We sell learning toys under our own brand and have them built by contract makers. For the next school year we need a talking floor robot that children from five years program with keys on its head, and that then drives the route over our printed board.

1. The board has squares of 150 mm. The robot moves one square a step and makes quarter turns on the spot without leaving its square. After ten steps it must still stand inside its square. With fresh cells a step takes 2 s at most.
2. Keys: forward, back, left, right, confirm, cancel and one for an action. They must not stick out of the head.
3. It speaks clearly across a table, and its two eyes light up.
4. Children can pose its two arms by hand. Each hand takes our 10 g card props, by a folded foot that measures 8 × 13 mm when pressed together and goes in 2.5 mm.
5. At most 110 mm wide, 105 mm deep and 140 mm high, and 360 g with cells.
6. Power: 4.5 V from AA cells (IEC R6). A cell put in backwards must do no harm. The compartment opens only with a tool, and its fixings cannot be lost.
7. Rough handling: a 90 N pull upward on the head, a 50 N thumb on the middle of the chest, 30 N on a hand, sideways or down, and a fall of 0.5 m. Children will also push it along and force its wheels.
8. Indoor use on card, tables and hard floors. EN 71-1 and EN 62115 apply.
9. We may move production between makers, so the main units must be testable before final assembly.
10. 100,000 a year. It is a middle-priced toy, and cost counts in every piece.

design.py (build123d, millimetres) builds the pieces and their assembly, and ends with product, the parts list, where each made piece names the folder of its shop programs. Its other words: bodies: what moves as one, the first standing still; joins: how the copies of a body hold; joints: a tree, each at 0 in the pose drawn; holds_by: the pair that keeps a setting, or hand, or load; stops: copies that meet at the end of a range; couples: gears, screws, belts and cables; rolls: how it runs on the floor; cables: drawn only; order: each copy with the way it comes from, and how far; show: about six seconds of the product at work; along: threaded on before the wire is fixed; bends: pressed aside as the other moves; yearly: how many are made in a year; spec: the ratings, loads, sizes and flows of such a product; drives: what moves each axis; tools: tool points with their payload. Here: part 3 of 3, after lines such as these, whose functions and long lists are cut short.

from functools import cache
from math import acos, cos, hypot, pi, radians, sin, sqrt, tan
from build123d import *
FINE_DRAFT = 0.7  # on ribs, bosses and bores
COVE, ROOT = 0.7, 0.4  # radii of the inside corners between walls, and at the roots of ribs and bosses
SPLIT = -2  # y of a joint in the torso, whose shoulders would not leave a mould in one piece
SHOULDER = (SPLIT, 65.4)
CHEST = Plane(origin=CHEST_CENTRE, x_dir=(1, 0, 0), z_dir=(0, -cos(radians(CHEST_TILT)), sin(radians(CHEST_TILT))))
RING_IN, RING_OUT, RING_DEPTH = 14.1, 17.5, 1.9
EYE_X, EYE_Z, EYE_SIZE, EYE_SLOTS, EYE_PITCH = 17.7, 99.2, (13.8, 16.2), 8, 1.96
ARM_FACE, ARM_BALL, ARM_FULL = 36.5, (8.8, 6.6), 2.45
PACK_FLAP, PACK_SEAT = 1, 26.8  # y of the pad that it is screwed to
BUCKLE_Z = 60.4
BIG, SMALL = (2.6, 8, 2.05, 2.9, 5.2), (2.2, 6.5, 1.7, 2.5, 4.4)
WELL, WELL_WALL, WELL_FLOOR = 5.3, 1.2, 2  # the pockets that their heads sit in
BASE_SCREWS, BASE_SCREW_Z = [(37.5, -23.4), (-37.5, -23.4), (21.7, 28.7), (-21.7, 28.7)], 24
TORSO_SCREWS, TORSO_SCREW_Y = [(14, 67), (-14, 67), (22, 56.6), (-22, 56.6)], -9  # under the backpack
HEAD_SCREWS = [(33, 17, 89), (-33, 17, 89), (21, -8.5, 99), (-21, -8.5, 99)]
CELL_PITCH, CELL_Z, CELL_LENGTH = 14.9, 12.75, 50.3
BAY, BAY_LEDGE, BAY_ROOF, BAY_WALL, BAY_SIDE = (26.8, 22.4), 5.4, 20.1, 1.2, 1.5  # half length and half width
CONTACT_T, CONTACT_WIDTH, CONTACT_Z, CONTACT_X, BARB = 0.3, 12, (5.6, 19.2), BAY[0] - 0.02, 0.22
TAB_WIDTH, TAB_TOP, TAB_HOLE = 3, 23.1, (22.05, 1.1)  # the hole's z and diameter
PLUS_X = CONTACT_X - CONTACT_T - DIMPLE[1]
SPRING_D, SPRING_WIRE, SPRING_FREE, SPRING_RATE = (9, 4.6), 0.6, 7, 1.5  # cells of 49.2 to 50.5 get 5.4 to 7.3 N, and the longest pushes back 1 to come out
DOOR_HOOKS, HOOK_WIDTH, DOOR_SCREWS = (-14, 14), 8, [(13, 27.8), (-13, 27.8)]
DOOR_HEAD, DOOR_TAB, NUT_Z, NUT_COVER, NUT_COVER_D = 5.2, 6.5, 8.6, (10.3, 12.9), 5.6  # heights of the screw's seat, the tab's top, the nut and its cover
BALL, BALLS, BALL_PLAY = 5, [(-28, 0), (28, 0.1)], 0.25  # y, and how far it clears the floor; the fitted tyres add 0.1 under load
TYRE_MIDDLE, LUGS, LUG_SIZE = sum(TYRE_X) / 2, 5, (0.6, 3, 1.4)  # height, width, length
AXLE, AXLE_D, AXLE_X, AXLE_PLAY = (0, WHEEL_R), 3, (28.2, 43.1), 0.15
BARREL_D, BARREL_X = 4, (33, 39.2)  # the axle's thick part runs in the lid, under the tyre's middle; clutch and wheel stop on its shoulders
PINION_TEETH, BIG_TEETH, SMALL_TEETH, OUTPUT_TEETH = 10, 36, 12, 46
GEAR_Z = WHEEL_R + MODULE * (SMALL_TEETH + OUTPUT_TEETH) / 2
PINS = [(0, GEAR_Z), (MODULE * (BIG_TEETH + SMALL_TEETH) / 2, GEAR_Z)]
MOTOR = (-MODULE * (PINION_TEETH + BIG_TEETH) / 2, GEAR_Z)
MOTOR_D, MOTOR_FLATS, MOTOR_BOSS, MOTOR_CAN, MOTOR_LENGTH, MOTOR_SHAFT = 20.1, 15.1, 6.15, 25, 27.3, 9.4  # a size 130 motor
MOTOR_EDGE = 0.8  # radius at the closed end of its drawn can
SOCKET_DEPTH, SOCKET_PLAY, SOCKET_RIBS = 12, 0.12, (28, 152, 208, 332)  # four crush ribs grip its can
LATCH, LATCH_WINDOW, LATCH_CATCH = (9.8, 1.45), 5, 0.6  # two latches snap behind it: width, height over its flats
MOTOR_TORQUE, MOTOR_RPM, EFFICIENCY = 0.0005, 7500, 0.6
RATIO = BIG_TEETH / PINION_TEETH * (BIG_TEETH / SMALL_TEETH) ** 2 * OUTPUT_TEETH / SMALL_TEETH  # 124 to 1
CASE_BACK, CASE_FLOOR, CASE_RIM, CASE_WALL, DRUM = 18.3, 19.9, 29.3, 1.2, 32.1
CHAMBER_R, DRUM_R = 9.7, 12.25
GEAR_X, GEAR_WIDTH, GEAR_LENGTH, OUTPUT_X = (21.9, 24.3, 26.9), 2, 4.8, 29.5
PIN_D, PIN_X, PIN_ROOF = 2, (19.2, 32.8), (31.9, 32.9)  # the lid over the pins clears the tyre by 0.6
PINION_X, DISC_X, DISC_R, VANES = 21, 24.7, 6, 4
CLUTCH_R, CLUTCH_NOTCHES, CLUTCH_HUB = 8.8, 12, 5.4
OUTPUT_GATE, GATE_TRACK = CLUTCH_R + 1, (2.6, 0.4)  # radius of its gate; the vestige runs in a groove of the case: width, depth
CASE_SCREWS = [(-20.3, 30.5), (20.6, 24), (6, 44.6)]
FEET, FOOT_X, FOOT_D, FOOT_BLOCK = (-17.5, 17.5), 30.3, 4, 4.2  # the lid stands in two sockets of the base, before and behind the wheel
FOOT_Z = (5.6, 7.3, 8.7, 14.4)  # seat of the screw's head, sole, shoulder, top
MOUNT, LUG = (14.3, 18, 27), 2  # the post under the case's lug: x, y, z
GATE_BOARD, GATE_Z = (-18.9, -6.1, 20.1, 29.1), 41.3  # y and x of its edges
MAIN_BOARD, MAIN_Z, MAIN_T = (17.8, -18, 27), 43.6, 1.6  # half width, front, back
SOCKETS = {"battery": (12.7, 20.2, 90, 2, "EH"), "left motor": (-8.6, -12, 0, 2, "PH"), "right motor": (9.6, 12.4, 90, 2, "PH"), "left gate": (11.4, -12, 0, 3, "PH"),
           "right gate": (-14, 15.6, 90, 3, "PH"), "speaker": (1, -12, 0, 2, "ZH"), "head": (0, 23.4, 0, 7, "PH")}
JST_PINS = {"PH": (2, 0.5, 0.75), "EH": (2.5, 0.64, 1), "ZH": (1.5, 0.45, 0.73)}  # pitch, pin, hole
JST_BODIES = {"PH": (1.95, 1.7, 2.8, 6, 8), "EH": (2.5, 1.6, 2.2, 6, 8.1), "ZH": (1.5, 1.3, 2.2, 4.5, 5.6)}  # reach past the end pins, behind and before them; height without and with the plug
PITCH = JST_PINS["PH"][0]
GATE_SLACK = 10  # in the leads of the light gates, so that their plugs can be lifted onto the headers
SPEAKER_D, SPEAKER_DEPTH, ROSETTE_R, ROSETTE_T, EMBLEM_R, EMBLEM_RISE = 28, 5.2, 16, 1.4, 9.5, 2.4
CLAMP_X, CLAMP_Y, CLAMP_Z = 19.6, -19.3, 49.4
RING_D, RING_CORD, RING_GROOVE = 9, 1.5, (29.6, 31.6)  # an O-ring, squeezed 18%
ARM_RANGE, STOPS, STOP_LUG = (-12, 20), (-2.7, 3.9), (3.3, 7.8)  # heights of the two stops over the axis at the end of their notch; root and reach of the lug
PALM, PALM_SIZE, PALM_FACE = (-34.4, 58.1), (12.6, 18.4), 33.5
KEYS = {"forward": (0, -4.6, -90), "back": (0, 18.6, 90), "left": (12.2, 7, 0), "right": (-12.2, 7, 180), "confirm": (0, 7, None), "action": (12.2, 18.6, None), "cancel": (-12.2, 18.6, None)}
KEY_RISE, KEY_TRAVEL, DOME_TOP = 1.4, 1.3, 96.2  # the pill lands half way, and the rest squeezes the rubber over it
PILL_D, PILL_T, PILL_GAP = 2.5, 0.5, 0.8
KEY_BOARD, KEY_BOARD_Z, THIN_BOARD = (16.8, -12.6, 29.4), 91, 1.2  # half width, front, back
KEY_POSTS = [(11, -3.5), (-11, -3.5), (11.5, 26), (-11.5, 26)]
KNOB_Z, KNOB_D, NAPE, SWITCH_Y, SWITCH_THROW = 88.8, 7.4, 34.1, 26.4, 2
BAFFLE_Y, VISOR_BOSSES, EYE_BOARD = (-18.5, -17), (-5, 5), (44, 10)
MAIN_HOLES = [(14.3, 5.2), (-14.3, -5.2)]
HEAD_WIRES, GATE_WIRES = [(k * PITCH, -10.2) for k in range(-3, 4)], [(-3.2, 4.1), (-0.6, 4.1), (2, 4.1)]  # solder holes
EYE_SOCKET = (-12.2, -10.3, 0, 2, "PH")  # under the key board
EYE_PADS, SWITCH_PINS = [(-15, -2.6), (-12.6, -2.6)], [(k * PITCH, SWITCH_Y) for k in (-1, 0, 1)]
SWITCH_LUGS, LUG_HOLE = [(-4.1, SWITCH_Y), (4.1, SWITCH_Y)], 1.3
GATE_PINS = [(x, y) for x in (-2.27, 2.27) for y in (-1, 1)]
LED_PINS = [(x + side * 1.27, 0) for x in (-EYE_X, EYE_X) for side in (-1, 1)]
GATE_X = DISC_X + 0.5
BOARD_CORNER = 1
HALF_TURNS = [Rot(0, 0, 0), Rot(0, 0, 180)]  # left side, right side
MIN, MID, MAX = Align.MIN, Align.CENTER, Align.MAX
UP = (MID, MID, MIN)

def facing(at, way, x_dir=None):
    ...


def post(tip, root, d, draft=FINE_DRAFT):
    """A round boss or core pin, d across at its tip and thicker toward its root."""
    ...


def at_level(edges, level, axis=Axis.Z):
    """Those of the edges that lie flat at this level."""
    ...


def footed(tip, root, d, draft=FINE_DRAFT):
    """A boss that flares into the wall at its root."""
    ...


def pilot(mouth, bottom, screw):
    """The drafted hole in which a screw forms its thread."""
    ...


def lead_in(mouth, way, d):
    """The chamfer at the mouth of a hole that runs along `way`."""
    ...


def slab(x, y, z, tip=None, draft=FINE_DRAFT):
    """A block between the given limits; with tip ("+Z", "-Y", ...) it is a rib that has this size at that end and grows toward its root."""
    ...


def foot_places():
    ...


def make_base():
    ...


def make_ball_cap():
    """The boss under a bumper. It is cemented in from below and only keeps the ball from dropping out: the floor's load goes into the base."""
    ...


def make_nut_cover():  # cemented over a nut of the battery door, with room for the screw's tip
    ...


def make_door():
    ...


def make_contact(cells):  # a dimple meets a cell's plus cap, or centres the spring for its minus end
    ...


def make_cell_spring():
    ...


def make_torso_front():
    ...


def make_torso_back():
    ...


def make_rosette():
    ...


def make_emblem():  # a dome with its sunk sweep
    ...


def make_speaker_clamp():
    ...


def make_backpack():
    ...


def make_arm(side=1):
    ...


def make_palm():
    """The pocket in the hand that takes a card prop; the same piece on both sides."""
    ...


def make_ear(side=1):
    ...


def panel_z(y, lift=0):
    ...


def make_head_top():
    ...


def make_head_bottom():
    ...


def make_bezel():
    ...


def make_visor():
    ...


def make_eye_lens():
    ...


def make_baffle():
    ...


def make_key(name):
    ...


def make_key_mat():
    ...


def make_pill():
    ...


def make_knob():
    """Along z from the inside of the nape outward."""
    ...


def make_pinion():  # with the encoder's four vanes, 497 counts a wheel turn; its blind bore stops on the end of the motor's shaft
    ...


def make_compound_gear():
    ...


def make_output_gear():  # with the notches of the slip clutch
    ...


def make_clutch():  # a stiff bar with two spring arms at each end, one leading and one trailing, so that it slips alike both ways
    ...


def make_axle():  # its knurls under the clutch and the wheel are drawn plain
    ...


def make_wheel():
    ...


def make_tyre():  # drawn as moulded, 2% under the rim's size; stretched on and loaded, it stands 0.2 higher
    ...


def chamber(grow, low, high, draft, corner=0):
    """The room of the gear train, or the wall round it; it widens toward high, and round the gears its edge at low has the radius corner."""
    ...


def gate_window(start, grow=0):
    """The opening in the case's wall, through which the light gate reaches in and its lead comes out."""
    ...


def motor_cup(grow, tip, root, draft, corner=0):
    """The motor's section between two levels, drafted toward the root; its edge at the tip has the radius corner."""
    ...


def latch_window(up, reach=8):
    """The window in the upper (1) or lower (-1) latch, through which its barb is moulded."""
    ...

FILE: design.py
def make_gear_case():
    y0, y1 = GATE_BOARD[:2]
    mouth, tail, flat = CASE_BACK - SOCKET_DEPTH, CASE_BACK - MOTOR_CAN - 0.1, MOTOR_FLATS / 2
    with BuildPart() as chamfers:
        add(lead_in((*MOTOR, mouth), (0, 0, 1), MOTOR_D + 2 * SOCKET_PLAY + 0.3))
        add(slab((-40, 40), (GEAR_Z - flat, GEAR_Z + flat), (0, CASE_BACK)), mode=Mode.INTERSECT)
    with BuildPart() as case:
        add(chamber(CASE_WALL, CASE_BACK, CASE_RIM, FINE_DRAFT, COVE + CASE_WALL))
        with Locations((*AXLE, AXLE_X[0])):
            Cylinder(DRUM_R + CASE_WALL, CASE_RIM - AXLE_X[0], align=UP)
        fillet(at_level(case.edges(), AXLE_X[0]).sort_by(SortBy.LENGTH)[:-1], COVE)
        add(motor_cup(1.35, mouth, CASE_RIM, 0.55))
        add(slab((MOTOR[0] - LATCH[0] / 2, MOTOR[0] + LATCH[0] / 2), (GEAR_Z - flat - LATCH[1], GEAR_Z + flat + LATCH[1]), (tail - 2, CASE_RIM), "-Z", 0.55))
        x, y, z = MOUNT
        add(slab((y - 3.2, y + 3.2), (z + 0.07, z + LUG - 0.07), (x - 3, CASE_BACK + 2.5), "-Z", 0.5))
        add([motor_cup(SOCKET_PLAY, CASE_BACK, tail - 3, 0.55, COVE), chamfers.part, chamber(0, CASE_FLOOR, CASE_RIM, FINE_DRAFT)], mode=Mode.SUBTRACT)
        fillet(at_level(case.edges(), CASE_FLOOR), COVE)
        for up in (1, -1):
            with BuildSketch(Plane.YZ.offset(MOTOR[0])):
                barb = [(flat + 0.8, tail + 0.5), (flat - LATCH_CATCH, tail + 0.5), (flat - LATCH_CATCH, tail - 0.4), (flat + 0.4, tail - 2), (flat + 0.8, tail - 2)]
                Polygon(*[(GEAR_Z + up * r, x) for r, x in barb[::-up]], align=None)
            extrude(amount=LATCH_WINDOW / 2 - 0.1, both=True)
            add(latch_window(up), mode=Mode.SUBTRACT)
        for turn in SOCKET_RIBS:
            at = Vector(MOTOR) + Vector(MOTOR_D / 2 + 0.56, 0).rotate(Axis.Z, turn)
            add([post((at.X, at.Y, mouth + 3), (at.X, at.Y, CASE_BACK + 0.5), 1.2, 0), Solid.make_cone(0.2, 0.6, 2, Plane.XY.offset(mouth + 1).shift_origin((at.X, at.Y, mouth + 1)))])
        add(post((y, z + LUG + 1, x), (y, z - 1, x), SMALL[3], 0), mode=Mode.SUBTRACT)
        add(gate_window(GEAR_Z + 2.5), mode=Mode.SUBTRACT)
        half, depth = GATE_TRACK[0] / 2, GATE_TRACK[1]
        with BuildSketch(Plane.XZ.offset(-AXLE[1])):
            with Locations((OUTPUT_GATE, CASE_RIM)):
                Polygon((-half, 0), (depth - half, -depth), (half - depth, -depth), (half, 0), align=None)
        revolve(axis=Axis((*AXLE, 0), (0, 0, 1)), mode=Mode.SUBTRACT)
        add(slab((y0 - 0.05, y1 + 0.05), (GATE_Z - 0.02, GATE_Z + 1.04), (CASE_FLOOR, CASE_RIM), "-Z", 0.5), mode=Mode.SUBTRACT)
        add([footed((*at, level - 0.1), (*at, CASE_FLOOR), 4.2) for at, level in zip(PINS, GEAR_X)])
        holes = [post((*at, PIN_X[0]), (*at, CASE_RIM), PIN_D - 0.04, 0) for at in PINS] + [pilot((*at, CASE_RIM + 0.1), (*at, CASE_FLOOR), SMALL) for at in CASE_SCREWS]
        add(holes + [post((*MOTOR, CASE_BACK), (*MOTOR, CASE_FLOOR), MOTOR_BOSS + 0.1, 0), post((*AXLE, CASE_RIM - 2), (*AXLE, CASE_RIM), AXLE_D + AXLE_PLAY, 0)], mode=Mode.SUBTRACT)
        add([lead_in((*at, level - 0.1), (0, 0, -1), PIN_D - 0.04) for at, level in zip(PINS, GEAR_X)] + [lead_in((*MOTOR, CASE_BACK), (0, 0, 1), MOTOR_BOSS + 0.1)], mode=Mode.SUBTRACT)
    return case.part

def make_gear_lid():  # it carries the wheel's bearing, and stands in the base on its own two feet
    top, nose_x, seat = CASE_RIM + CASE_WALL + 0.1, BARREL_X[1] - 0.2, BARREL_X[0] + 0.1
    _, sole, shoulder, foot_top = FOOT_Z
    half = FOOT_BLOCK / 2
    with BuildPart() as lid:
        add(chamber(CASE_WALL + 0.1, CASE_RIM, top, 0))
        add(slab((FEET[0] - half + 0.3, FEET[1] + half - 0.3), (shoulder + 0.3, 26.4), (CASE_RIM, top)))
        add([post((*AXLE, DRUM + CASE_WALL), (*AXLE, CASE_RIM), 2 * (DRUM_R + CASE_WALL) - 0.08), post((*PINS[0], PIN_ROOF[1]), (*PINS[0], CASE_RIM), 10.8)])
        add([post((*AXLE, nose_x), (*AXLE, DRUM), BARREL_D + 2.6, 8), post((*PINS[1], PIN_ROOF[1]), (*PINS[1], CASE_RIM), 4.6)])
        add(slab(FEET, (foot_top - 1.5, foot_top - 0.3), (CASE_RIM + 0.5, FOOT_X + half - 0.1), "+Z"))
        for y in FEET:
            add(slab((y - half, y + half), (shoulder, foot_top), (FOOT_X - half, FOOT_X + half)))
            add(post((y, sole, FOOT_X), (y, shoulder + 0.5, FOOT_X), FOOT_D - 0.04))
            add(pilot((y, sole - 0.1, FOOT_X), (y, foot_top - 1.2, FOOT_X), SMALL), mode=Mode.SUBTRACT)
        add([post((*AXLE, DRUM), (*AXLE, CASE_RIM), 2 * DRUM_R), post((*PINS[0], PIN_ROOF[0]), (*PINS[0], CASE_RIM), 8.4), post((*AXLE, seat), (*AXLE, CASE_RIM), CLUTCH_HUB + 0.4)], mode=Mode.SUBTRACT)
        holes = [post((*at, CASE_RIM), (*at, nose_x), PIN_D + 0.1, 0) for at in PINS] + [post((*at, CASE_RIM), (*at, nose_x), SMALL[3], 0) for at in CASE_SCREWS]
        add(holes + [post((*AXLE, CASE_RIM), (*AXLE, nose_x), BARREL_D + AXLE_PLAY, 0)], mode=Mode.SUBTRACT)
        add([lead_in((*at, level), (0, 0, 1), d) for at, level, d in ((AXLE, seat, BARREL_D), (PINS[0], PIN_ROOF[0], PIN_D - 0.1), (PINS[1], CASE_RIM, PIN_D + 0.1))], mode=Mode.SUBTRACT)
    return lid.part


def pin_places(x, y, turn, poles, series):
    pitch = JST_PINS[series][0]
    return [(x + (k - (poles - 1) / 2) * pitch * cos(radians(turn)), y + (k - (poles - 1) / 2) * pitch * sin(radians(turn))) for k in range(poles)]


def pin_holes(socket):
    return JST_PINS[socket[-1]][2], pin_places(*socket)


def main_board_outline():
    """With two notches for the leads from below."""
    half, front, back = MAIN_BOARD
    notch = [(half, 9.6), (13.6, 9.6), (13.6, 15), (half, 15)]
    return [(-half, front), (half, front), *notch, (half, back), (-half, back), *[(-x, -y) for x, y in notch]]


def key_board_outline():
    half, front, back = KEY_BOARD
    return [(-half, front), (half, front), (half, back), (-half, back)]


def eye_board_outline():
    return [(u * EYE_BOARD[0] / 2, v * EYE_BOARD[1] / 2) for u, v in ((-1, -1), (1, -1), (1, 1), (-1, 1))]


def gate_board_outline():
    y0, y1, x0, x1 = GATE_BOARD
    return [(x0 - GATE_X, MOTOR[0] - y1), (x1 - GATE_X, MOTOR[0] - y1), (x1 - GATE_X, MOTOR[0] - y0), (x0 - GATE_X, MOTOR[0] - y0)]


def board(outline, thickness, holes):
    """A bare circuit board."""
    with BuildPart() as bare:
        with BuildSketch() as plan:
            Polygon(*outline, align=None)
            fillet(plan.vertices(), BOARD_CORNER)
            for d, places in holes:
                with Locations(*places):
                    Circle(d / 2, mode=Mode.SUBTRACT)
        extrude(amount=thickness)
    return bare.part


def make_main_board():
    return board(main_board_outline(), MAIN_T, [(2.8, MAIN_HOLES), *(pin_holes(socket) for socket in SOCKETS.values())])


def make_key_board():
    return board(key_board_outline(), THIN_BOARD, [(2.4, KEY_POSTS), (0.8, HEAD_WIRES + SWITCH_PINS), pin_holes(EYE_SOCKET), (LUG_HOLE, SWITCH_LUGS)])


def make_eye_board():
    return board(eye_board_outline(), THIN_BOARD, [(2.8, [(x, 0) for x in VISOR_BOSSES]), (0.8, EYE_PADS + LED_PINS)])


def make_gate_board():
    return board(gate_board_outline(), 1, [(0.8, GATE_WIRES), (0.7, GATE_PINS)])


def make_socket(poles, series="PH"):
    # A JST header and the keyed plug in it, as one piece
    (pitch, pin, _), (end, behind, before, header, mated) = JST_PINS[series], JST_BODIES[series]
    length, width = pitch * (poles - 1) + 2 * end, behind + before
    with BuildPart() as socket:
        with Locations((0, (behind - before) / 2)):
            Box(length, width, header, align=UP)
            Box(length - 0.6, width - 1.2, mated, align=UP)
        with Locations((0, behind, 2)):
            Box(length - 3.4, 1, header - 2, align=UP, mode=Mode.SUBTRACT)
        with GridLocations(pitch, 1, poles, 1):
            Box(pin, pin, 3.2, align=(MID, MID, MAX))
    return socket.part


def make_gate():
    with BuildPart() as gate:
        Box(5.5, 2.6, 4.8, align=UP)
        with Locations((0, 0, 1.4)):
            Box(3, 3, 4, align=UP, mode=Mode.SUBTRACT)
        with Locations(*GATE_PINS):
            Box(0.3, 0.4, 1.5, align=(MID, MID, MAX))
    return gate.part


def make_led():
    with BuildPart() as led:
        Cylinder(1.5, 5.2, align=UP)
        fillet(led.edges().group_by(Axis.Z)[-1], 1.2)
        Cylinder(1.9, 1, align=UP)
        with Locations((-1.27, 0), (1.27, 0)):
            Box(0.5, 0.5, 4, align=(MID, MID, MAX))
    return led.part


def make_switch():
    """Hangs under z = 0, with its lever toward +y."""
    with BuildPart() as switch:
        Box(8.6, 4.4, 4.4, align=(MID, MID, MAX))
        add(slab((-0.75 - SWITCH_THROW / 2, 0.75 + SWITCH_THROW / 2), (-0.5, 3), (-3, -1.4)), mode=Mode.SUBTRACT)
        with GridLocations(PITCH, 1, 3, 1):
            Box(0.5, 0.4, 2.2, align=UP)
        with Locations(*[(x, 0) for x, _ in SWITCH_LUGS]):
            Box(0.4, 1, 2.2, align=UP)
    return switch.part


def make_switch_lever():
    with BuildPart() as lever:
        add(slab((-0.75, 0.75), (-0.45, 8.2), (-2.95, -1.45)))
    return lever.part


def make_motor():
    with BuildPart() as motor:
        with BuildSketch():
            Circle(MOTOR_D / 2)
            Rectangle(MOTOR_D, MOTOR_FLATS, mode=Mode.INTERSECT)
        extrude(amount=-MOTOR_CAN)
        fillet(motor.edges().group_by(Axis.Z)[-1], MOTOR_EDGE)
        Cylinder(MOTOR_BOSS / 2, 1.7, align=UP)
        Cylinder(5, MOTOR_LENGTH, align=(MID, MID, MAX))
        with Locations((-7, 2.5, -MOTOR_CAN), (7, 2.5, -MOTOR_CAN)):
            Box(0.4, 2, 2, align=(MID, MID, MAX))
        Cylinder(1.03, 60, mode=Mode.SUBTRACT)
    return motor.part


def make_motor_shaft():  # its knurl under the pinion is drawn plain
    with BuildPart() as shaft:
        with Locations((0, 0, MOTOR_SHAFT)):
            Cylinder(1, 38, align=(MID, MID, MAX))
    return shaft.part


def make_speaker():
    """Its rim lies on z = 0, its magnet toward -z."""
    r = SPEAKER_D / 2
    with BuildPart() as speaker:
        with BuildSketch(Plane.XZ):
            Polygon((0, -0.9), (4, -1.5), (r - 1.2, -0.8), (r - 1.2, 0), (r, 0), (r, -2.3), (7, -3.2), (6.5, -3.2), (6.5, -SPEAKER_DEPTH), (0, -SPEAKER_DEPTH), align=None)
        revolve(axis=Axis.Z)
        with Locations((-2, 10.4, -2.5), (2, 10.4, -2.5)):
            Box(2, 2.4, 1.4)
    return speaker.part


def make_cell():
    with BuildPart() as cell:
        Cylinder(7.15, CELL_LENGTH - 1.2, align=UP)
        chamfer(cell.edges().filter_by(GeomType.CIRCLE), 0.45)
        Cylinder(2.55, CELL_LENGTH, align=UP)
    return cell.part


def make_screw(d, length, head=None, pointed=True):
    """A pan head screw with a cross recess."""
    r, high = head or (0.95 * d, 0.83 * d)
    point = (0.1 * d, 0.8 * d) if pointed else (0.38 * d, 0.12 * d)
    with BuildPart() as screw:
        with BuildSketch(Plane.XZ):
            Polygon((0, -length), (point[0], -length), (d / 2, point[1] - length), (d / 2, 0), (r, 0), (r, 0.55 * high), (0.66 * r, high), (0, high), align=None)
        revolve(axis=Axis.Z)
        with Locations((0, 0, high)):
            with PolarLocations(0, 2, angular_range=180):
                Box(r, 0.22 * d, high, mode=Mode.SUBTRACT)
    return screw.part


def make_nut():
    with BuildPart() as nut:
        with BuildSketch():
            RegularPolygon(2, 6, major_radius=False)
            Circle(1, mode=Mode.SUBTRACT)
        extrude(amount=1.6)
    return nut.part


def make_keeper():
    with BuildPart() as washer:
        Cylinder(2, 0.5, align=UP)
        Cylinder(0.98, 2, mode=Mode.SUBTRACT)
    return washer.part


def make_pin():  # its knurl in the gear case is drawn plain
    with BuildPart() as pin:
        Cylinder(PIN_D / 2, PIN_X[1] - PIN_X[0], align=UP)
        chamfer(pin.edges().filter_by(GeomType.CIRCLE), 0.2)
    return pin.part


def make_ball():
    with BuildPart() as steel:
        Sphere(BALL / 2)
    return steel.part


def make_o_ring():
    with BuildPart() as ring:
        Torus((RING_D + RING_CORD) / 2, RING_CORD / 2)
    return ring.part


def meshed(turn, count, toward, other):
    """How a gear of `other` teeth is turned, which lies in the direction `toward` from one of `count` teeth."""
    return toward + 180 - (turn - toward) * count / other + 180 / other


THIRD_TURN = meshed(0, OUTPUT_TEETH, 90, SMALL_TEETH)
SECOND_TURN = meshed(THIRD_TURN, BIG_TEETH, 0, SMALL_TEETH)
FIRST_TURN = meshed(SECOND_TURN, BIG_TEETH, 180, SMALL_TEETH)
PINION_TURN = meshed(FIRST_TURN, BIG_TEETH, 180, PINION_TEETH)
GEARS = [(PINS[0], GEAR_X[0], FIRST_TURN), (PINS[1], GEAR_X[1], SECOND_TURN), (PINS[0], GEAR_X[2], THIRD_TURN)]
DRIVES = [turn * Location(Plane.YZ) for turn in HALF_TURNS]
GATES = [turn * Pos(GATE_X, MOTOR[0], GATE_Z + 1) * Rot(180, 0, 0) for turn in HALF_TURNS]
EYES = Location(Plane(origin=(0, BAFFLE_Y[1] + THIN_BOARD, EYE_Z), x_dir=(1, 0, 0), z_dir=(0, -1, 0)))
SPEAKER = Location(CHEST.offset(-RING_DEPTH - ROSETTE_T))
MAIN_TOP = MAIN_Z + MAIN_T
CELLS = [(-CELL_PITCH, 1), (0, -1), (CELL_PITCH, 1)]  # y, and the side of the plus cap
EYE_PLUG = Pos(*EYE_SOCKET[:2], KEY_BOARD_Z) * Rot(180, 0, 0)


def bay_end(y):
    return facing((CONTACT_X, y, 0), (-1, 0, 0), (0, -1, 0))


def socket_place(name):
    x, y, turn, *_ = SOCKETS[name]
    return Pos(x, y, MAIN_TOP) * Rot(0, 0, turn)


if __name__ == "__main__":
    big, small, two_pole, three_pole = make_screw(*BIG[:2]), make_screw(*SMALL[:2]), make_socket(2), make_socket(3)
    case, lid, gear, pinion, output, clutch = make_gear_case(), make_gear_lid(), make_compound_gear(), make_pinion(), make_output_gear(), make_clutch()
    axle, wheel, tyre, motor, shaft, pin, gate, gate_board = make_axle(), make_wheel(), make_tyre(), make_motor(), make_motor_shaft(), make_pin(), make_gate(), make_gate_board()
    terminal, link, cell, steel_ball, cap = make_contact(1), make_contact(2), make_cell(), make_ball(), make_ball_cap()
    palm, o_ring, round_key, led = make_palm(), make_o_ring(), make_key("action"), make_led()
    pill, spring, door_screw, keeper, nut, nut_cover = make_pill(), make_cell_spring(), make_screw(2, 6, (2, 1.6), False), make_keeper(), make_nut(), make_nut_cover()
    assembly = Compound(children=[
        Pos() * make_base(),  # Base-1
        Pos() * make_door(),  # Battery door-1
        *[facing((*at, DOOR_HEAD), (0, 0, -1)) * door_screw for at in DOOR_SCREWS],  # Door screw
        *[Pos(*at, DOOR_TAB + 0.05) * keeper for at in DOOR_SCREWS],  # Screw keeper
        *[Pos(*at, NUT_Z) * nut for at in DOOR_SCREWS],  # Door nut
        *[Pos(*at, NUT_COVER[0]) * nut_cover for at in DOOR_SCREWS],  # Nut cover
        *[turn * bay_end(-CELL_PITCH) * terminal for turn in HALF_TURNS],  # Battery terminal
        *[turn * bay_end(CELL_PITCH / 2) * link for turn in HALF_TURNS],  # Battery link
        *[facing((way * (PLUS_X - CELL_LENGTH), y, CELL_Z), (way, 0, 0)) * cell for y, way in CELLS],  # Cell
        *[facing((way * (CONTACT_T - CONTACT_X), y, CELL_Z), (way, 0, 0)) * spring for y, way in CELLS],  # Cell spring
        *[Pos(0, y, BALL / 2 + lift) * steel_ball for y, lift in BALLS],  # Ball
        *[Pos(0, y, lift) * cap for y, lift in BALLS],  # Ball cap
        *[drive * case for drive in DRIVES],  # Gear case
        *[drive * lid for drive in DRIVES],  # Gear lid
        *[drive * Pos(*MOTOR, CASE_BACK) * motor for drive in DRIVES],  # Motor
        *[drive * Pos(*MOTOR, CASE_BACK) * shaft for drive in DRIVES],  # Motor shaft
        *[drive * Pos(*MOTOR, PINION_X) * Rot(0, 0, PINION_TURN) * pinion for drive in DRIVES],  # Pinion
        *[drive * Pos(*at, PIN_X[0]) * pin for drive in DRIVES for at in PINS],  # Gear pin
        *[drive * Pos(*at, level) * Rot(0, 0, turn) * gear for drive in DRIVES for at, level, turn in GEARS],  # Compound gear
        *[drive * Pos(*AXLE, OUTPUT_X) * output for drive in DRIVES],  # Output gear
        *[drive * Pos(*AXLE, OUTPUT_X) * clutch for drive in DRIVES],  # Clutch
        *[drive * Pos(*AXLE) * axle for drive in DRIVES],  # Axle
        *[drive * Pos(*AXLE) * wheel for drive in DRIVES],  # Wheel
        *[drive * Pos(*AXLE) * tyre for drive in DRIVES],  # Tyre
        *[place * gate_board for place in GATES],  # Gate board
        *[place * Pos(0, 0, 1) * gate for place in GATES],  # Light gate
        *[drive * Pos(*at, CASE_RIM + CASE_WALL + 0.1) * small for drive in DRIVES for at in CASE_SCREWS],  # Small screw
        *[turn * Pos(*MOUNT[:2], MOUNT[2] + LUG) * small for turn in HALF_TURNS],  # Small screw
        Pos(0, 0, MAIN_Z) * make_main_board(),  # Main board-1
        socket_place("battery") * make_socket(*SOCKETS["battery"][3:]),  # Battery plug-1
        socket_place("speaker") * make_socket(*SOCKETS["speaker"][3:]),  # Speaker plug-1
        *[socket_place(name) * two_pole for name in ("left motor", "right motor")],  # Two-pole plug
        *[socket_place(name) * three_pole for name in ("left gate", "right gate")],  # Three-pole plug
        socket_place("head") * make_socket(7),  # Seven-pole plug-1
        *[Pos(*at, MAIN_TOP) * big for at in MAIN_HOLES],  # Screw
        Pos() * make_torso_front(),  # Torso front-1
        Pos() * make_torso_back(),  # Torso back-1
        Location(CHEST.offset(-RING_DEPTH)) * make_rosette(),  # Rosette-1
        Location(CHEST.offset(-RING_DEPTH)) * make_emblem(),  # Emblem-1
        SPEAKER * make_speaker(),  # Speaker-1
        Pos() * make_speaker_clamp(),  # Speaker clamp-1
        *[facing((x, CLAMP_Y + 1.6, CLAMP_Z), (0, 1, 0)) * small for x in (CLAMP_X, -CLAMP_X)],  # Small screw
        *[facing((x, TORSO_SCREW_Y + WELL_FLOOR, z), (0, 1, 0)) * big for x, z in TORSO_SCREWS],  # Screw
        *[facing((*at, BASE_SCREW_Z - WELL_FLOOR), (0, 0, -1)) * big for at in BASE_SCREWS],  # Screw
        Pos() * make_backpack(),  # Backpack-1
        facing((0, PACK_SEAT + WELL_FLOOR, BUCKLE_Z), (0, 1, 0)) * big,  # Screw
        Pos() * make_arm(1),  # Left arm-1
        Pos() * make_arm(-1),  # Right arm-1
        *[facing((side * ARM_FACE, *PALM), (-side, 0, 0), (0, -side, 0)) * palm for side in (1, -1)],  # Palm
        *[facing((side * sum(RING_GROOVE) / 2, *SHOULDER), (1, 0, 0)) * o_ring for side in (1, -1)],  # Friction ring
        Pos() * make_head_bottom(),  # Head bottom-1
        Pos() * make_head_top(),  # Head top-1
        Pos() * make_bezel(),  # Bezel-1
        Pos() * make_visor(),  # Visor-1
        Pos() * make_eye_lens(),  # Eye lens-1
        Pos() * make_baffle(),  # Light baffle-1
        EYES * make_eye_board(),  # Eye board-1
        *[EYES * Pos(x, 0, THIN_BOARD) * led for x in (-EYE_X, EYE_X)],  # Eye lamp
        *[facing((x, BAFFLE_Y[1] + THIN_BOARD, EYE_Z), (0, 1, 0)) * big for x in VISOR_BOSSES],  # Screw
        Pos() * make_ear(1),  # Left ear-1
        Pos() * make_ear(-1),  # Right ear-1
        Pos() * make_key("forward"),  # Forward key-1
        Pos() * make_key("back"),  # Back key-1
        Pos() * make_key("left"),  # Left key-1
        Pos() * make_key("right"),  # Right key-1
        Pos() * make_key("confirm"),  # Confirm key-1
        *[Pos(KEYS[name][0] - KEYS["action"][0], 0, 0) * round_key for name in ("action", "cancel")],  # Round key
        Pos(0, 0, KEY_BOARD_Z + THIN_BOARD) * make_key_mat(),  # Key mat-1
        *[Pos(x, y, KEY_BOARD_Z + THIN_BOARD + PILL_GAP) * pill for x, y, _ in KEYS.values()],  # Contact pill
        Pos(0, 0, KEY_BOARD_Z) * make_key_board(),  # Key board-1
        EYE_PLUG * two_pole,  # Two-pole plug
        Pos(0, SWITCH_Y, KEY_BOARD_Z) * make_switch(),  # Switch-1
        Pos(SWITCH_THROW / 2, SWITCH_Y, KEY_BOARD_Z) * make_switch_lever(),  # Switch lever-1
        facing((SWITCH_THROW / 2, NAPE - 1.9, KNOB_Z), (0, 1, 0), (1, 0, 0)) * make_knob(),  # Switch knob-1
        *[facing((*at, KEY_BOARD_Z), (0, 0, -1)) * small for at in KEY_POSTS],  # Small screw
        *[facing((*at, FOOT_Z[0]), (0, 0, -1)) * small for at in foot_places()],  # Small screw
        *[facing((x, y, z - WELL_FLOOR), (0, 0, -1)) * big for x, y, z in HEAD_SCREWS],  # Screw
    ])

RED, WHITE, BLUE, BLACK = "#d42027 plastic", "#f1efed plastic", "#1f56ad plastic", "#16181a plastic"
FORWARD, BACKWARD, ABOVE, BELOW = [0, -1, 0], [0, 1, 0], [0, 0, 1], [0, 0, -1]
SIDES = (("left", 1, 1), ("right", 2, -1))  # name, number of its copies, side in x
KEY_COPIES = {"forward": "Forward key-1", "back": "Back key-1", "left": "Left key-1", "right": "Right key-1", "confirm": "Confirm key-1", "action": "Round key-1", "cancel": "Round key-2"}
MOTOR_NAME = "brushed DC motor, size 130, 4.5 V, 7500 rpm at 0.5 mN m, 0.25 A, 1.1 A stalled, with a knurled shaft and three suppression capacitors"
SWITCH_NAME = "slide switch SK-12D07, right angle, with detent, 50 V 0.3 A"


def made(folder, finish, material="ABS", **more):
    return {"folder": folder, "material": material, "finish": finish, **more}


def copies(name, first, last):
    return [f"{name}-{k}" for k in range(first, last + 1)]


def put(names, way=None, travel=30, **more):
    return {"put": [names] if isinstance(names, str) else names, **({"from": way, "travel": travel} if way else {}), **more}


def drive_steps(name, n, side):
    out, inward = [side, 0, 0], [-side, 0, 0]
    return [{"group": f"{name} gate", "steps": [put(f"Gate board-{n}"), put(f"Light gate-{n}", BELOW, 10)]},
            {"group": f"{name} axle", "steps": [put(f"Axle-{n}"), put(f"Clutch-{n}", inward, 10), put(f"Output gear-{n}", inward, 10)]},
            {"group": f"{name} wheel", "steps": [put(f"Wheel-{n}"), put(f"Tyre-{n}", inward, 12)]},
            {"group": f"{name} drive", "steps": [
                put(f"Gear case-{n}"), put([f"Motor-{n}", f"Motor shaft-{n}"], inward, 40), put(copies("Gear pin", 2 * n - 1, 2 * n), out, 20), put(f"Compound gear-{3 * n - 2}", out, 20),
                put(f"Pinion-{n}", out, 15), put(f"Compound gear-{3 * n - 1}", out, 15),
                put(f"@{name} gate", out, 15), put(f"Compound gear-{3 * n}", out, 15),
                put(f"@{name} axle", out, 15), put(f"Gear lid-{n}", out, 18), put(copies("Small screw", 3 * n - 2, 3 * n), out, 15), put(f"@{name} wheel", out, 12)]},
            {"group": f"{name} arm", "steps": [put(f"{name.title()} arm-1"), put(f"Palm-{n}", inward, 12), put(f"Friction ring-{n}", in_place="opened")]}]


def into_plug(beside, pole, z, up=1):
    """A wire that passes beside a plug, and turns into one of its poles in a half circle."""
    reach = Vector(pole) - Vector(beside)
    crest = Vector(*beside, z + up * reach.length / 2) + reach / 2
    return [["frame", [*beside, z], [0, 0, up]], ["frame", list(crest), list(reach.normalized())], ["frame", [*pole, z], [0, 0, -up]]]


def lead(colour, start, leaves, between, socket, pole, d=1, beside=None, slack=0):
    """A wire from a terminal, by way of the points between, down into one pole of a plug on the main board."""
    at, top = pin_places(*SOCKETS[socket])[pole], MAIN_TOP + JST_BODIES[SOCKETS[socket][-1]][-1]
    mouth = ["frame", [*at, top], BELOW]
    end = into_plug(beside, at, top + slack / 2) if beside else [mouth]
    if slack:
        end = [["frame", [*beside, top], ABOVE], *end, mouth]
    return {"d": d, "finish": f"{colour} plastic", "through": [["frame", list(start), leaves], *(["frame", list(p)] for p in between), *end]}


def harness():
    tab, low, wires = CONTACT_X - CONTACT_T / 2, BAY_ROOF + BAY_WALL + 0.9, []
    wires.append(lead("red", (tab, -CELL_PITCH, TAB_HOLE[0]), [-1, 0, 0],
                      [(20, -16, low), (11, -17.4, low), (4, -13, low), (2, -2, low), (2, 10, low), (4, 19, low), (8, 23.6, 24), (13, 24, 29), (16.4, 20, 34.5),
                       (16.6, 13.8, 40.4), (16.6, 13, 47)], "battery", 0, 1.2, (16.6, 13)))
    wires.append(lead("black", (-tab, CELL_PITCH, TAB_HOLE[0]), [1, 0, 0],
                      [(-20, 16, low), (-11, 17.6, low), (-3, 20.4, low), (3, 23.4, 22.6), (8, 25.2, 26), (12, 24, 32), (14.4, 19, 36),
                       (14.8, 14.2, 40.4), (14.8, 13.8, 47)], "battery", 1, 1.2, (14.8, 13.8)))
    for name, _, side in SIDES:
        turned = lambda points: [(side * x, side * y, z) for x, y, z in points]
        for pole, (colour, y, up) in enumerate((("red", -7, (-16.6, -10.8)), ("black", 7, (-14.8, -10.8)))):
            start, *between = turned([(CASE_BACK - 27, MOTOR[0] + y, GEAR_Z + 2.5), (-11.6, MOTOR[0] + y * (0.85 if y < 0 else 0.6), 36), (*up, 41.6), (*up, 48)])
            wires.append(lead(colour, start, [-side, 0, 0], between, f"{name} motor", pole, 1, between[-1][:2]))
        for pole, ((x, y), colour) in enumerate(zip(GATE_WIRES, ("yellow", "white", "black"))):
            start, middle, up = turned([(GATE_X + x, MOTOR[0] - y, GATE_Z + 1), ((GATE_X + x + 17.2) / 2, -12.6 - pole * 1.1, 47.6), (17.2, -9.8 - pole * 2.3 - side * 0.6, 0)])
            wires.append(lead(colour, start, ABOVE, [middle], f"{name} gate", pole, 0.8, up[:2], GATE_SLACK))
    for pole, colour in enumerate(("blue", "white")):
        x = pole * 4 - 2
        loop = [(x * 3.6, y, z) for y, z in ((-8, 65.5), (2, 68.4), (10, 66), (11, 60.5), (4, 57.6), (-4, 58.6))]  # slack, to plug it in with the torso lifted
        wires.append(lead(colour, tuple((SPEAKER * Pos(x, 10.4, -3.2)).position), list(-CHEST.z_dir), [(x * 2.2, -15, 59.5), *loop, (x + 1, -10.4, 57.4)], "speaker", pole, 0.8))
    for pole, ((x, y), colour) in enumerate(zip(HEAD_WIRES, ("orange", "black", "green", "yellow", "white", "blue", "grey"))):
        loop = [(x * 0.7, *at) for at in ((-6, 86.6), (4, 87.6), (12, 88.2), (17, 87), (18.4, 84.2), (16.4, 81.4), (12, 81), (3, 82.4))]  # 40 mm of slack, which draws out through the neck
        neck = [(x * 0.7, *at) for at in ((SPLIT, 78), (SPLIT, 70), (-3, 62), (3, 55.5), (12, 55.6))]
        wires.append(lead(colour, (x, y, KEY_BOARD_Z), BELOW, [*loop, *neck, (x, 19, 56.8), (x, 22.1, 56)], "head", pole))
    for k, ((x, y), (pad_x, pad_y), colour) in enumerate(zip(pin_places(*EYE_SOCKET), EYE_PADS, ("green", "black"))):
        # 80 mm, looped in the right cheek: it is plugged in while the crown is held 50 mm over the head
        loop = [(pad_x - 3, -12.6 - 0.4 * k, 95.6 - k), (-21, -13.8, 93.6 - 1.4 * k), (-27, -13, 92 - 1.4 * k), (-31, -5, 91 - 1.4 * k), (-30, 5, 90 - 1.4 * k), (-24, 9, 88.6 - 1.4 * k),
                (-18 + k, 5, 87.6 - 1.4 * k), (-15.9, -4, 87.6 - 1.4 * k), (-16.2, -11.6, 86.8 - 1.2 * k)]
        wires.append({"d": 0.8, "finish": f"{colour} plastic", "through": [["frame", [pad_x, BAFFLE_Y[1] + THIN_BOARD, EYE_Z + pad_y], BACKWARD],
                      *(["frame", list(p)] for p in loop), *into_plug((x - 2.9, y - 3.9), (x, y), KEY_BOARD_Z - 8, -1)]})
    return wires


MAIN_PLUGS = ["Battery plug-1", "Speaker plug-1", *copies("Two-pole plug", 1, 2), *copies("Three-pole plug", 1, 2), "Seven-pole plug-1"]
SPRUNG = {1: "Battery link-2", 2: "Battery link-1", 3: "Battery terminal-2"}  # the contact that each spring is spot-welded to

product = {
    "name": "Super DOC talking coding robot",
    "yearly": 100000,
    "pieces": {
        "Base": made("base", RED), "Battery door": made("battery_door", RED), "Ball cap": made("ball_cap", RED), "Nut cover": made("nut_cover", RED),
        "Battery terminal": made("battery_terminal", "nickel", "stainless spring steel 301"),
        "Battery link": made("battery_link", "nickel", "stainless spring steel 301"),
        "Gear case": made("gear_case", "light grey plastic", "acetal (POM)"), "Gear lid": made("gear_lid", "light grey plastic", "acetal (POM)"),
        "Pinion": made("pinion", BLACK, "acetal (POM)"), "Compound gear": made("compound_gear", WHITE, "acetal (POM)"), "Output gear": made("output_gear", WHITE, "PA6"),
        "Clutch": made("clutch", BLACK, "acetal (POM)"),
        "Axle": made("axle", "nickel", "cold-heading steel C10C"), "Gear pin": made("gear_pin", "nickel", "cold-heading steel C10C"),
        "Wheel": made("wheel", BLACK), "Tyre": made("tyre", "black rubber", "TPE"),
        "Main board": made("main_board", "green", "FR4"), "Key board": made("key_board", "green", "FR4"),
        "Eye board": made("eye_board", "green", "FR4"), "Gate board": made("gate_board", "green", "FR4"),
        "Torso front": made("torso_front", WHITE), "Torso back": made("torso_back", WHITE), "Rosette": made("rosette", WHITE), "Emblem": made("emblem", BLUE),
        "Speaker clamp": made("speaker_clamp", WHITE, flexible=True),
        "Backpack": made("backpack", RED), "Left arm": made("left_arm", RED), "Right arm": made("right_arm", RED), "Palm": made("palm", RED),
        "Head bottom": made("head_bottom", WHITE), "Head top": made("head_top", RED), "Bezel": made("bezel", WHITE), "Visor": made("visor", BLACK, "HIPS"),
        "Eye lens": made("eye_lens", "#3fae2a plastic", "SAN"), "Light baffle": made("light_baffle", WHITE), "Left ear": made("left_ear", RED), "Right ear": made("right_ear", RED),
        "Forward key": made("forward_key", WHITE), "Back key": made("back_key", WHITE), "Left key": made("left_key", WHITE), "Right key": made("right_key", WHITE),
        "Confirm key": made("confirm_key", WHITE), "Round key": made("round_key", WHITE),
        "Key mat": made("key_mat", "light grey rubber", "silicone"), "Switch knob": made("switch_knob", WHITE),
        "Motor": {"bought": MOTOR_NAME, "finish": "zinc steel", "material": "steel", "grams": 17},
        "Motor shaft": {"bought": MOTOR_NAME, "finish": "steel", "material": "steel", "grams": 0.8},
        "Switch": {"bought": SWITCH_NAME, "finish": "nickel", "grams": 0.5}, "Switch lever": {"bought": SWITCH_NAME, "finish": BLACK, "grams": 0.1},
        "Speaker": {"bought": "mylar speaker 28 mm, 8 ohm 0.5 W", "finish": BLACK, "grams": 4.5},
        "Light gate": {"bought": "infrared photointerrupter GP1S094, 3 mm gap", "finish": BLACK, "grams": 0.1},
        "Eye lamp": {"bought": "LED 3", "finish": "green plastic"},
        "Battery plug": {"bought": "JST EH connector, B2B-EH-A header with EHR-2 plug, 3 A", "finish": WHITE, "grams": 0.3},
        "Speaker plug": {"bought": "JST ZH connector, B2B-ZR header with ZHR-2 plug, 1 A", "finish": WHITE, "grams": 0.1},
        "Two-pole plug": {"bought": "JST PH connector, B2B-PH-K header with PHR-2 plug, 2 A", "finish": WHITE, "grams": 0.2},
        "Three-pole plug": {"bought": "JST PH connector, B3B-PH-K header with PHR-3 plug, 2 A", "finish": WHITE, "grams": 0.3},
        "Seven-pole plug": {"bought": "JST PH connector, B7B-PH-K header with PHR-7 plug, 2 A", "finish": WHITE, "grams": 0.7},
        "Cell spring": {"bought": f"conical battery spring for AA cells, wire {SPRING_WIRE}, {SPRING_D[0]} across, free length {SPRING_FREE}, {SPRING_RATE} N/mm",
                        "finish": "nickel", "material": "stainless spring steel 301", "grams": 0.2},
        "Cell": {"bought": "CELL AA", "grams": 23}, "Ball": {"bought": "BALL 5"}, "Friction ring": {"bought": f"ORING {RING_D}x{RING_CORD}"},
        "Contact pill": {"bought": "conductive carbon rubber pill 2.5 x 0.5, 100 ohm", "finish": "black rubber", "material": "silicone", "grams": 0.003},
        "Screw": {"bought": "TAPPING 2.6x8"}, "Small screw": {"bought": "TAPPING 2.2x6.5"}, "Door screw": {"bought": "ISO7045 M2x6"}, "Door nut": {"bought": "ISO4032 M2"},
        "Screw keeper": {"bought": "nylon retaining washer for M2, 4 x 0.5", "finish": WHITE, "material": "PA6", "grams": 0.01},
    },
    "bodies": {
        "frame": ["Base-1"],
        # The output gear turns with its clutch; under overload it slips on it
        **{f"{name} wheel": [f"{piece}-{n}" for piece in ("Axle", "Clutch", "Output gear", "Wheel", "Tyre")] for name, n, _ in SIDES},
        **{f"{name} gear {k}": [f"Compound gear-{3 * n - 3 + k}"] for name, n, _ in SIDES for k in (1, 2, 3)},
        **{f"{name} rotor": [f"{piece}-{n}" for piece in ("Motor shaft", "Pinion")] for name, n, _ in SIDES},
        **{f"{name} arm": [f"{name.title()} arm-1", f"Palm-{n}", f"Friction ring-{n}"] for name, n, _ in SIDES},
        **{f"{name} key": [copy] for name, copy in KEY_COPIES.items()},
        "switch": ["Switch lever-1", "Switch knob-1"], "front ball": ["Ball-1"], "rear ball": ["Ball-2"],
    },
    "joins": [
        *[[f"{a}-{n}", f"{b}-{n}", how] for n in (1, 2) for a, b, how in (
            ("Pinion", "Motor shaft", "press"), ("Motor", "Gear case", "snap"), ("Clutch", "Axle", "press"),
            ("Wheel", "Axle", "press"), ("Light gate", "Gate board", "solder"))],
        *[[f"Gear pin-{k}", f"Gear case-{(k + 1) // 2}", "press"] for k in (1, 2, 3, 4)],
        *[join for n in (1, 2) for join in ([f"Ball cap-{n}", "Base-1", "glue"], [f"Nut cover-{n}", "Base-1", "glue"], [f"Screw keeper-{n}", f"Door screw-{n}", "press"])],
        *[[f"Battery {kind}-{n}", "Base-1", "press"] for kind in ("terminal", "link") for n in (1, 2)],  # their barbs bite into the slots' ends
        *[[f"Cell spring-{n}", plate, "weld"] for n, plate in SPRUNG.items()],
        ["Palm-1", "Left arm-1", "glue"], ["Palm-2", "Right arm-1", "glue"], ["Emblem-1", "Rosette-1", "glue"], ["Rosette-1", "Torso front-1", "glue"],
        ["Left ear-1", "Head top-1", "glue"], ["Right ear-1", "Head top-1", "glue"],
        *[[plug, "Main board-1", "solder"] for plug in MAIN_PLUGS],
        *[[pill, "Key mat-1", "glue"] for pill in copies("Contact pill", 1, len(KEYS))],  # the pills lie in the mat's mould and bond as it cures
        ["Switch-1", "Key board-1", "solder"], ["Two-pole plug-3", "Key board-1", "solder"], ["Eye lamp-1", "Eye board-1", "solder"], ["Eye lamp-2", "Eye board-1", "solder"],
    ],

    "joints": [
        *[{"name": f"{name} {part}", "type": "hinge", "on": "frame", "moves": f"{name} {part}", "at": [side * x, side * at[0], at[1]], "axis": [1, 0, 0]}
          for name, _, side in SIDES for part, at, x in (
            ("wheel", AXLE, TYRE_MIDDLE), ("gear 3", PINS[0], GEAR_X[2] + 2), ("gear 2", PINS[1], GEAR_X[1] + 2), ("gear 1", PINS[0], GEAR_X[0] + 2), ("rotor", MOTOR, CASE_BACK))],
        *[{"name": f"{name} shoulder", "type": "hinge", "on": "frame", "moves": f"{name} arm", "at": [side * 35, *SHOULDER], "axis": [-1, 0, 0], "range": list(ARM_RANGE),
           "holds_by": [f"Friction ring-{n}", "Torso front-1"]} for name, n, side in SIDES],
        *[{"name": f"{name} key", "type": "slide", "on": "frame", "moves": f"{name} key", "at": [x, y, panel_z(y, -1)], "axis": BELOW, "range": [0, KEY_TRAVEL]}
          for name, (x, y, _) in KEYS.items()],
        # The balls roll every way in their cages
        *[{"name": name, "type": "hinge", "on": "frame", "moves": name, "at": [0, y, BALL / 2 + lift], "axis": [1, 0, 0]}
          for name, (y, lift) in zip(("front ball", "rear ball"), BALLS)],
        {"name": "switch", "type": "slide", "on": "frame", "moves": "switch", "at": [SWITCH_THROW / 2, SWITCH_Y + 1, KNOB_Z],
         "axis": [-1, 0, 0], "range": [0, SWITCH_THROW], "holds_by": ["Switch lever-1", "Switch-1"]},
    ],
    "stops": [{"joint": f"{name} shoulder", "at": end, "between": [f"{name.title()} arm-1", "Torso front-1"]} for name, _, _ in SIDES for end in ARM_RANGE],
    "bends": [["Key mat-1", copy] for copy in KEY_COPIES.values()],
    "couples": [{"follows": f"{name} {part}", "drive": f"{name} {before}", "ratio": ratio, "between": pair} for name, n, _ in SIDES for part, before, ratio, pair in (
        ("gear 3", "wheel", -OUTPUT_TEETH / SMALL_TEETH, [f"Compound gear-{3 * n}", f"Output gear-{n}"]),
        ("gear 2", "gear 3", -BIG_TEETH / SMALL_TEETH, [f"Compound gear-{3 * n - 1}", f"Compound gear-{3 * n}"]),
        ("gear 1", "gear 2", -BIG_TEETH / SMALL_TEETH, [f"Compound gear-{3 * n - 2}", f"Compound gear-{3 * n - 1}"]),
        ("rotor", "gear 1", -BIG_TEETH / PINION_TEETH, [f"Pinion-{n}", f"Compound gear-{3 * n - 2}"]))],
    # The motor's 0.5 mN m at 7500 rpm give 0.037 N m at 60 rpm; the clutch limits the peak.
    "drives": [{"joint": f"{name} wheel", "by": [f"Motor-{n}", f"Motor shaft-{n}"], "rated": round(MOTOR_TORQUE * RATIO * EFFICIENCY, 3), "peak": 0.08, "speed": round(MOTOR_RPM * 6 / RATIO)}
               for name, n, _ in SIDES],
    "rolls": {"along": FORWARD, "wheels": [*[[f"{name} wheel", f"Tyre-{n}"] for name, n, _ in SIDES], ["front ball", "Ball-1"]]},
    "tools": [{"on": f"Palm-{n}", "at": [side * PALM_FACE, *PALM], "payload_kg": 0.01} for _, n, side in SIDES],
    # Supply: three AA cells, 4.5 V, 0.7 A running and 1.3 A at most, by the battery plug (3 A), a resettable fuse (1.1 A), a MOSFET guard against reversed cells and a MOSFET
    # switch that cuts everything. Its gate is pulled off on the main board, and grounded by the slide switch in the head (seven-pole plug, through the neck): a broken wire stops the robot.
    # 4.5 V switched: a DRV8833 drives and brakes both motors (left and right motor plugs, each limited to 0.5 A); a PAM8302A bridge drives the speaker (speaker plug, 0.4 W at most).
    # 3.0 V, 0.05 A, from the regulator (2.8 V while half-spent cells start both motors): controller and speech memory (both work down to 2 V); from port pins the two light
    # gates (three-pole plugs, 10 mA each), four key lines and the eye lamps (seven-pole plug, then the two-pole plug under the key board).
    # Left alone, the controller turns off lamps, driver and amplifier and sleeps at about 0.02 mA until a key is pressed.
    "cables": harness(),
    "order": [
        *[step for side in SIDES for step in drive_steps(*side)],
        {"group": "main board", "steps": [put("Main board-1"), put(MAIN_PLUGS, ABOVE, 10)]},
        {"group": "key board", "steps": [put("Key board-1"), put(["Switch-1", "Switch lever-1"], BELOW, 10), put("Two-pole plug-3", BELOW, 10), put("Switch knob-1", BACKWARD, 10)]},
        {"group": "eye board", "steps": [put("Eye board-1"), put(copies("Eye lamp", 1, 2), FORWARD, 10)]},
        {"group": "face", "steps": [put("Bezel-1"), put("Visor-1", FORWARD, 25), put("Eye lens-1", BACKWARD, 25), put("Light baffle-1", BACKWARD, 25),
                                    put("@eye board", BACKWARD, 15), put(copies("Screw", 12, 13), BACKWARD, 15)]},
        {"group": "mat", "steps": [put("Key mat-1"), put(copies("Contact pill", 1, len(KEYS)), BELOW, 5)]},
        {"group": "crown", "steps": [put("Head top-1"), put(list(KEY_COPIES.values()), BELOW, 35), put("@mat", BELOW, 20),
                                     put("@key board", BELOW, 20), put(copies("Small screw", 11, 14), BELOW, 15)]},
        {"group": "head", "steps": [put("Head bottom-1"), put("@face", ABOVE, 35), put("@crown", ABOVE, 50), put(copies("Screw", 14, 17), BELOW, 40),
                                    put("Left ear-1", [1, 0, 0], 15), put("Right ear-1", [-1, 0, 0], 15)]},
        {"group": "chest", "steps": [put("Rosette-1"), put("Emblem-1", list(CHEST.z_dir), 10)]},
        {"group": "torso", "steps": [put("Torso front-1"), put("@chest", BACKWARD, 45), put("Speaker-1", path=[list(CHEST.z_dir * -4), [0, 40, 0]]),
                                     put("Speaker clamp-1", BACKWARD, 30), put(copies("Small screw", 9, 10), BACKWARD, 35),
                                     *[put(f"@{name} arm", path=[[0, 10, 0], [side * 30, 0, 0]]) for name, _, side in SIDES],
                                     put("@head", BACKWARD, 45), put("Torso back-1", BACKWARD, 55), put(copies("Screw", 3, 6), BACKWARD, 55),
                                     put("Backpack-1", BACKWARD, 30), put("Screw-11", BACKWARD, 30)]},
        {"group": "door", "steps": [put("Battery door-1"), put(copies("Door screw", 1, 2), BELOW, 12), put(copies("Screw keeper", 1, 2), ABOVE, 10)]},
        *[{"group": f"contact {n}", "steps": [put(plate), put(f"Cell spring-{n}", [CELLS[n - 1][1], 0, 0], 10)]} for n, plate in SPRUNG.items()],
        put("Base-1"), put("Battery terminal-1", BELOW, 25), *[put(f"@contact {n}", BELOW, 25) for n in SPRUNG],
        put(copies("Door nut", 1, 2), ABOVE, 30), put(copies("Nut cover", 1, 2), ABOVE, 30), put(copies("Ball", 1, 2), BELOW, 10), put(copies("Ball cap", 1, 2), BELOW, 10),
        put("@left drive", ABOVE, 50), put("@right drive", ABOVE, 50), put(copies("Small screw", 7, 8), ABOVE, 30), put(copies("Small screw", 15, 18), BELOW, 15),
        put("@main board", ABOVE, 15), put(copies("Screw", 1, 2), ABOVE, 20),
        put("@torso", ABOVE, 55), put(copies("Screw", 7, 10), BELOW, 35), put(copies("Cell", 1, 3), BELOW, 25),
        put("@door", path=[[0, 1.9, -0.3], [0, 0, -15]], turn={"at": [0, -BAY[1] - 1.9, 5.5], "axis": [-1, 0, 0], "angle": 12}),
    ],
    "show": [
        {"light": True, "move": {"forward key": KEY_TRAVEL}, "seconds": 0.3}, {"move": {"forward key": 0, "confirm key": KEY_TRAVEL}, "seconds": 0.3},
        {"move": {"confirm key": 0}, "seconds": 0.2},
        {"move": {"roll": 150}, "seconds": 1.5}, {"move": {"left shoulder": ARM_RANGE[1], "right shoulder": ARM_RANGE[0]}, "seconds": 0.8},
        {"move": {"left shoulder": ARM_RANGE[0], "right shoulder": ARM_RANGE[1]}, "seconds": 0.8},
        {"move": {"left shoulder": 0, "right shoulder": 0}, "seconds": 0.6}, {"move": {"roll": 0}, "seconds": 1.5},
    ],
    "spec": {"size": [97, 91, 125], "grams": 300, "volts": 4.5, "loads": [  # a child's hand
        {"on": "Left arm-1", "newtons": 30, "way": [-1, 0, 0], "at": [46, *PALM]}, {"on": "Left arm-1", "newtons": 30, "way": BELOW, "at": [40, PALM[0], 68]},
        {"on": "Emblem-1", "newtons": 50, "way": list(-CHEST.z_dir)}, {"on": "Head top-1", "newtons": 90, "way": ABOVE}]},
}
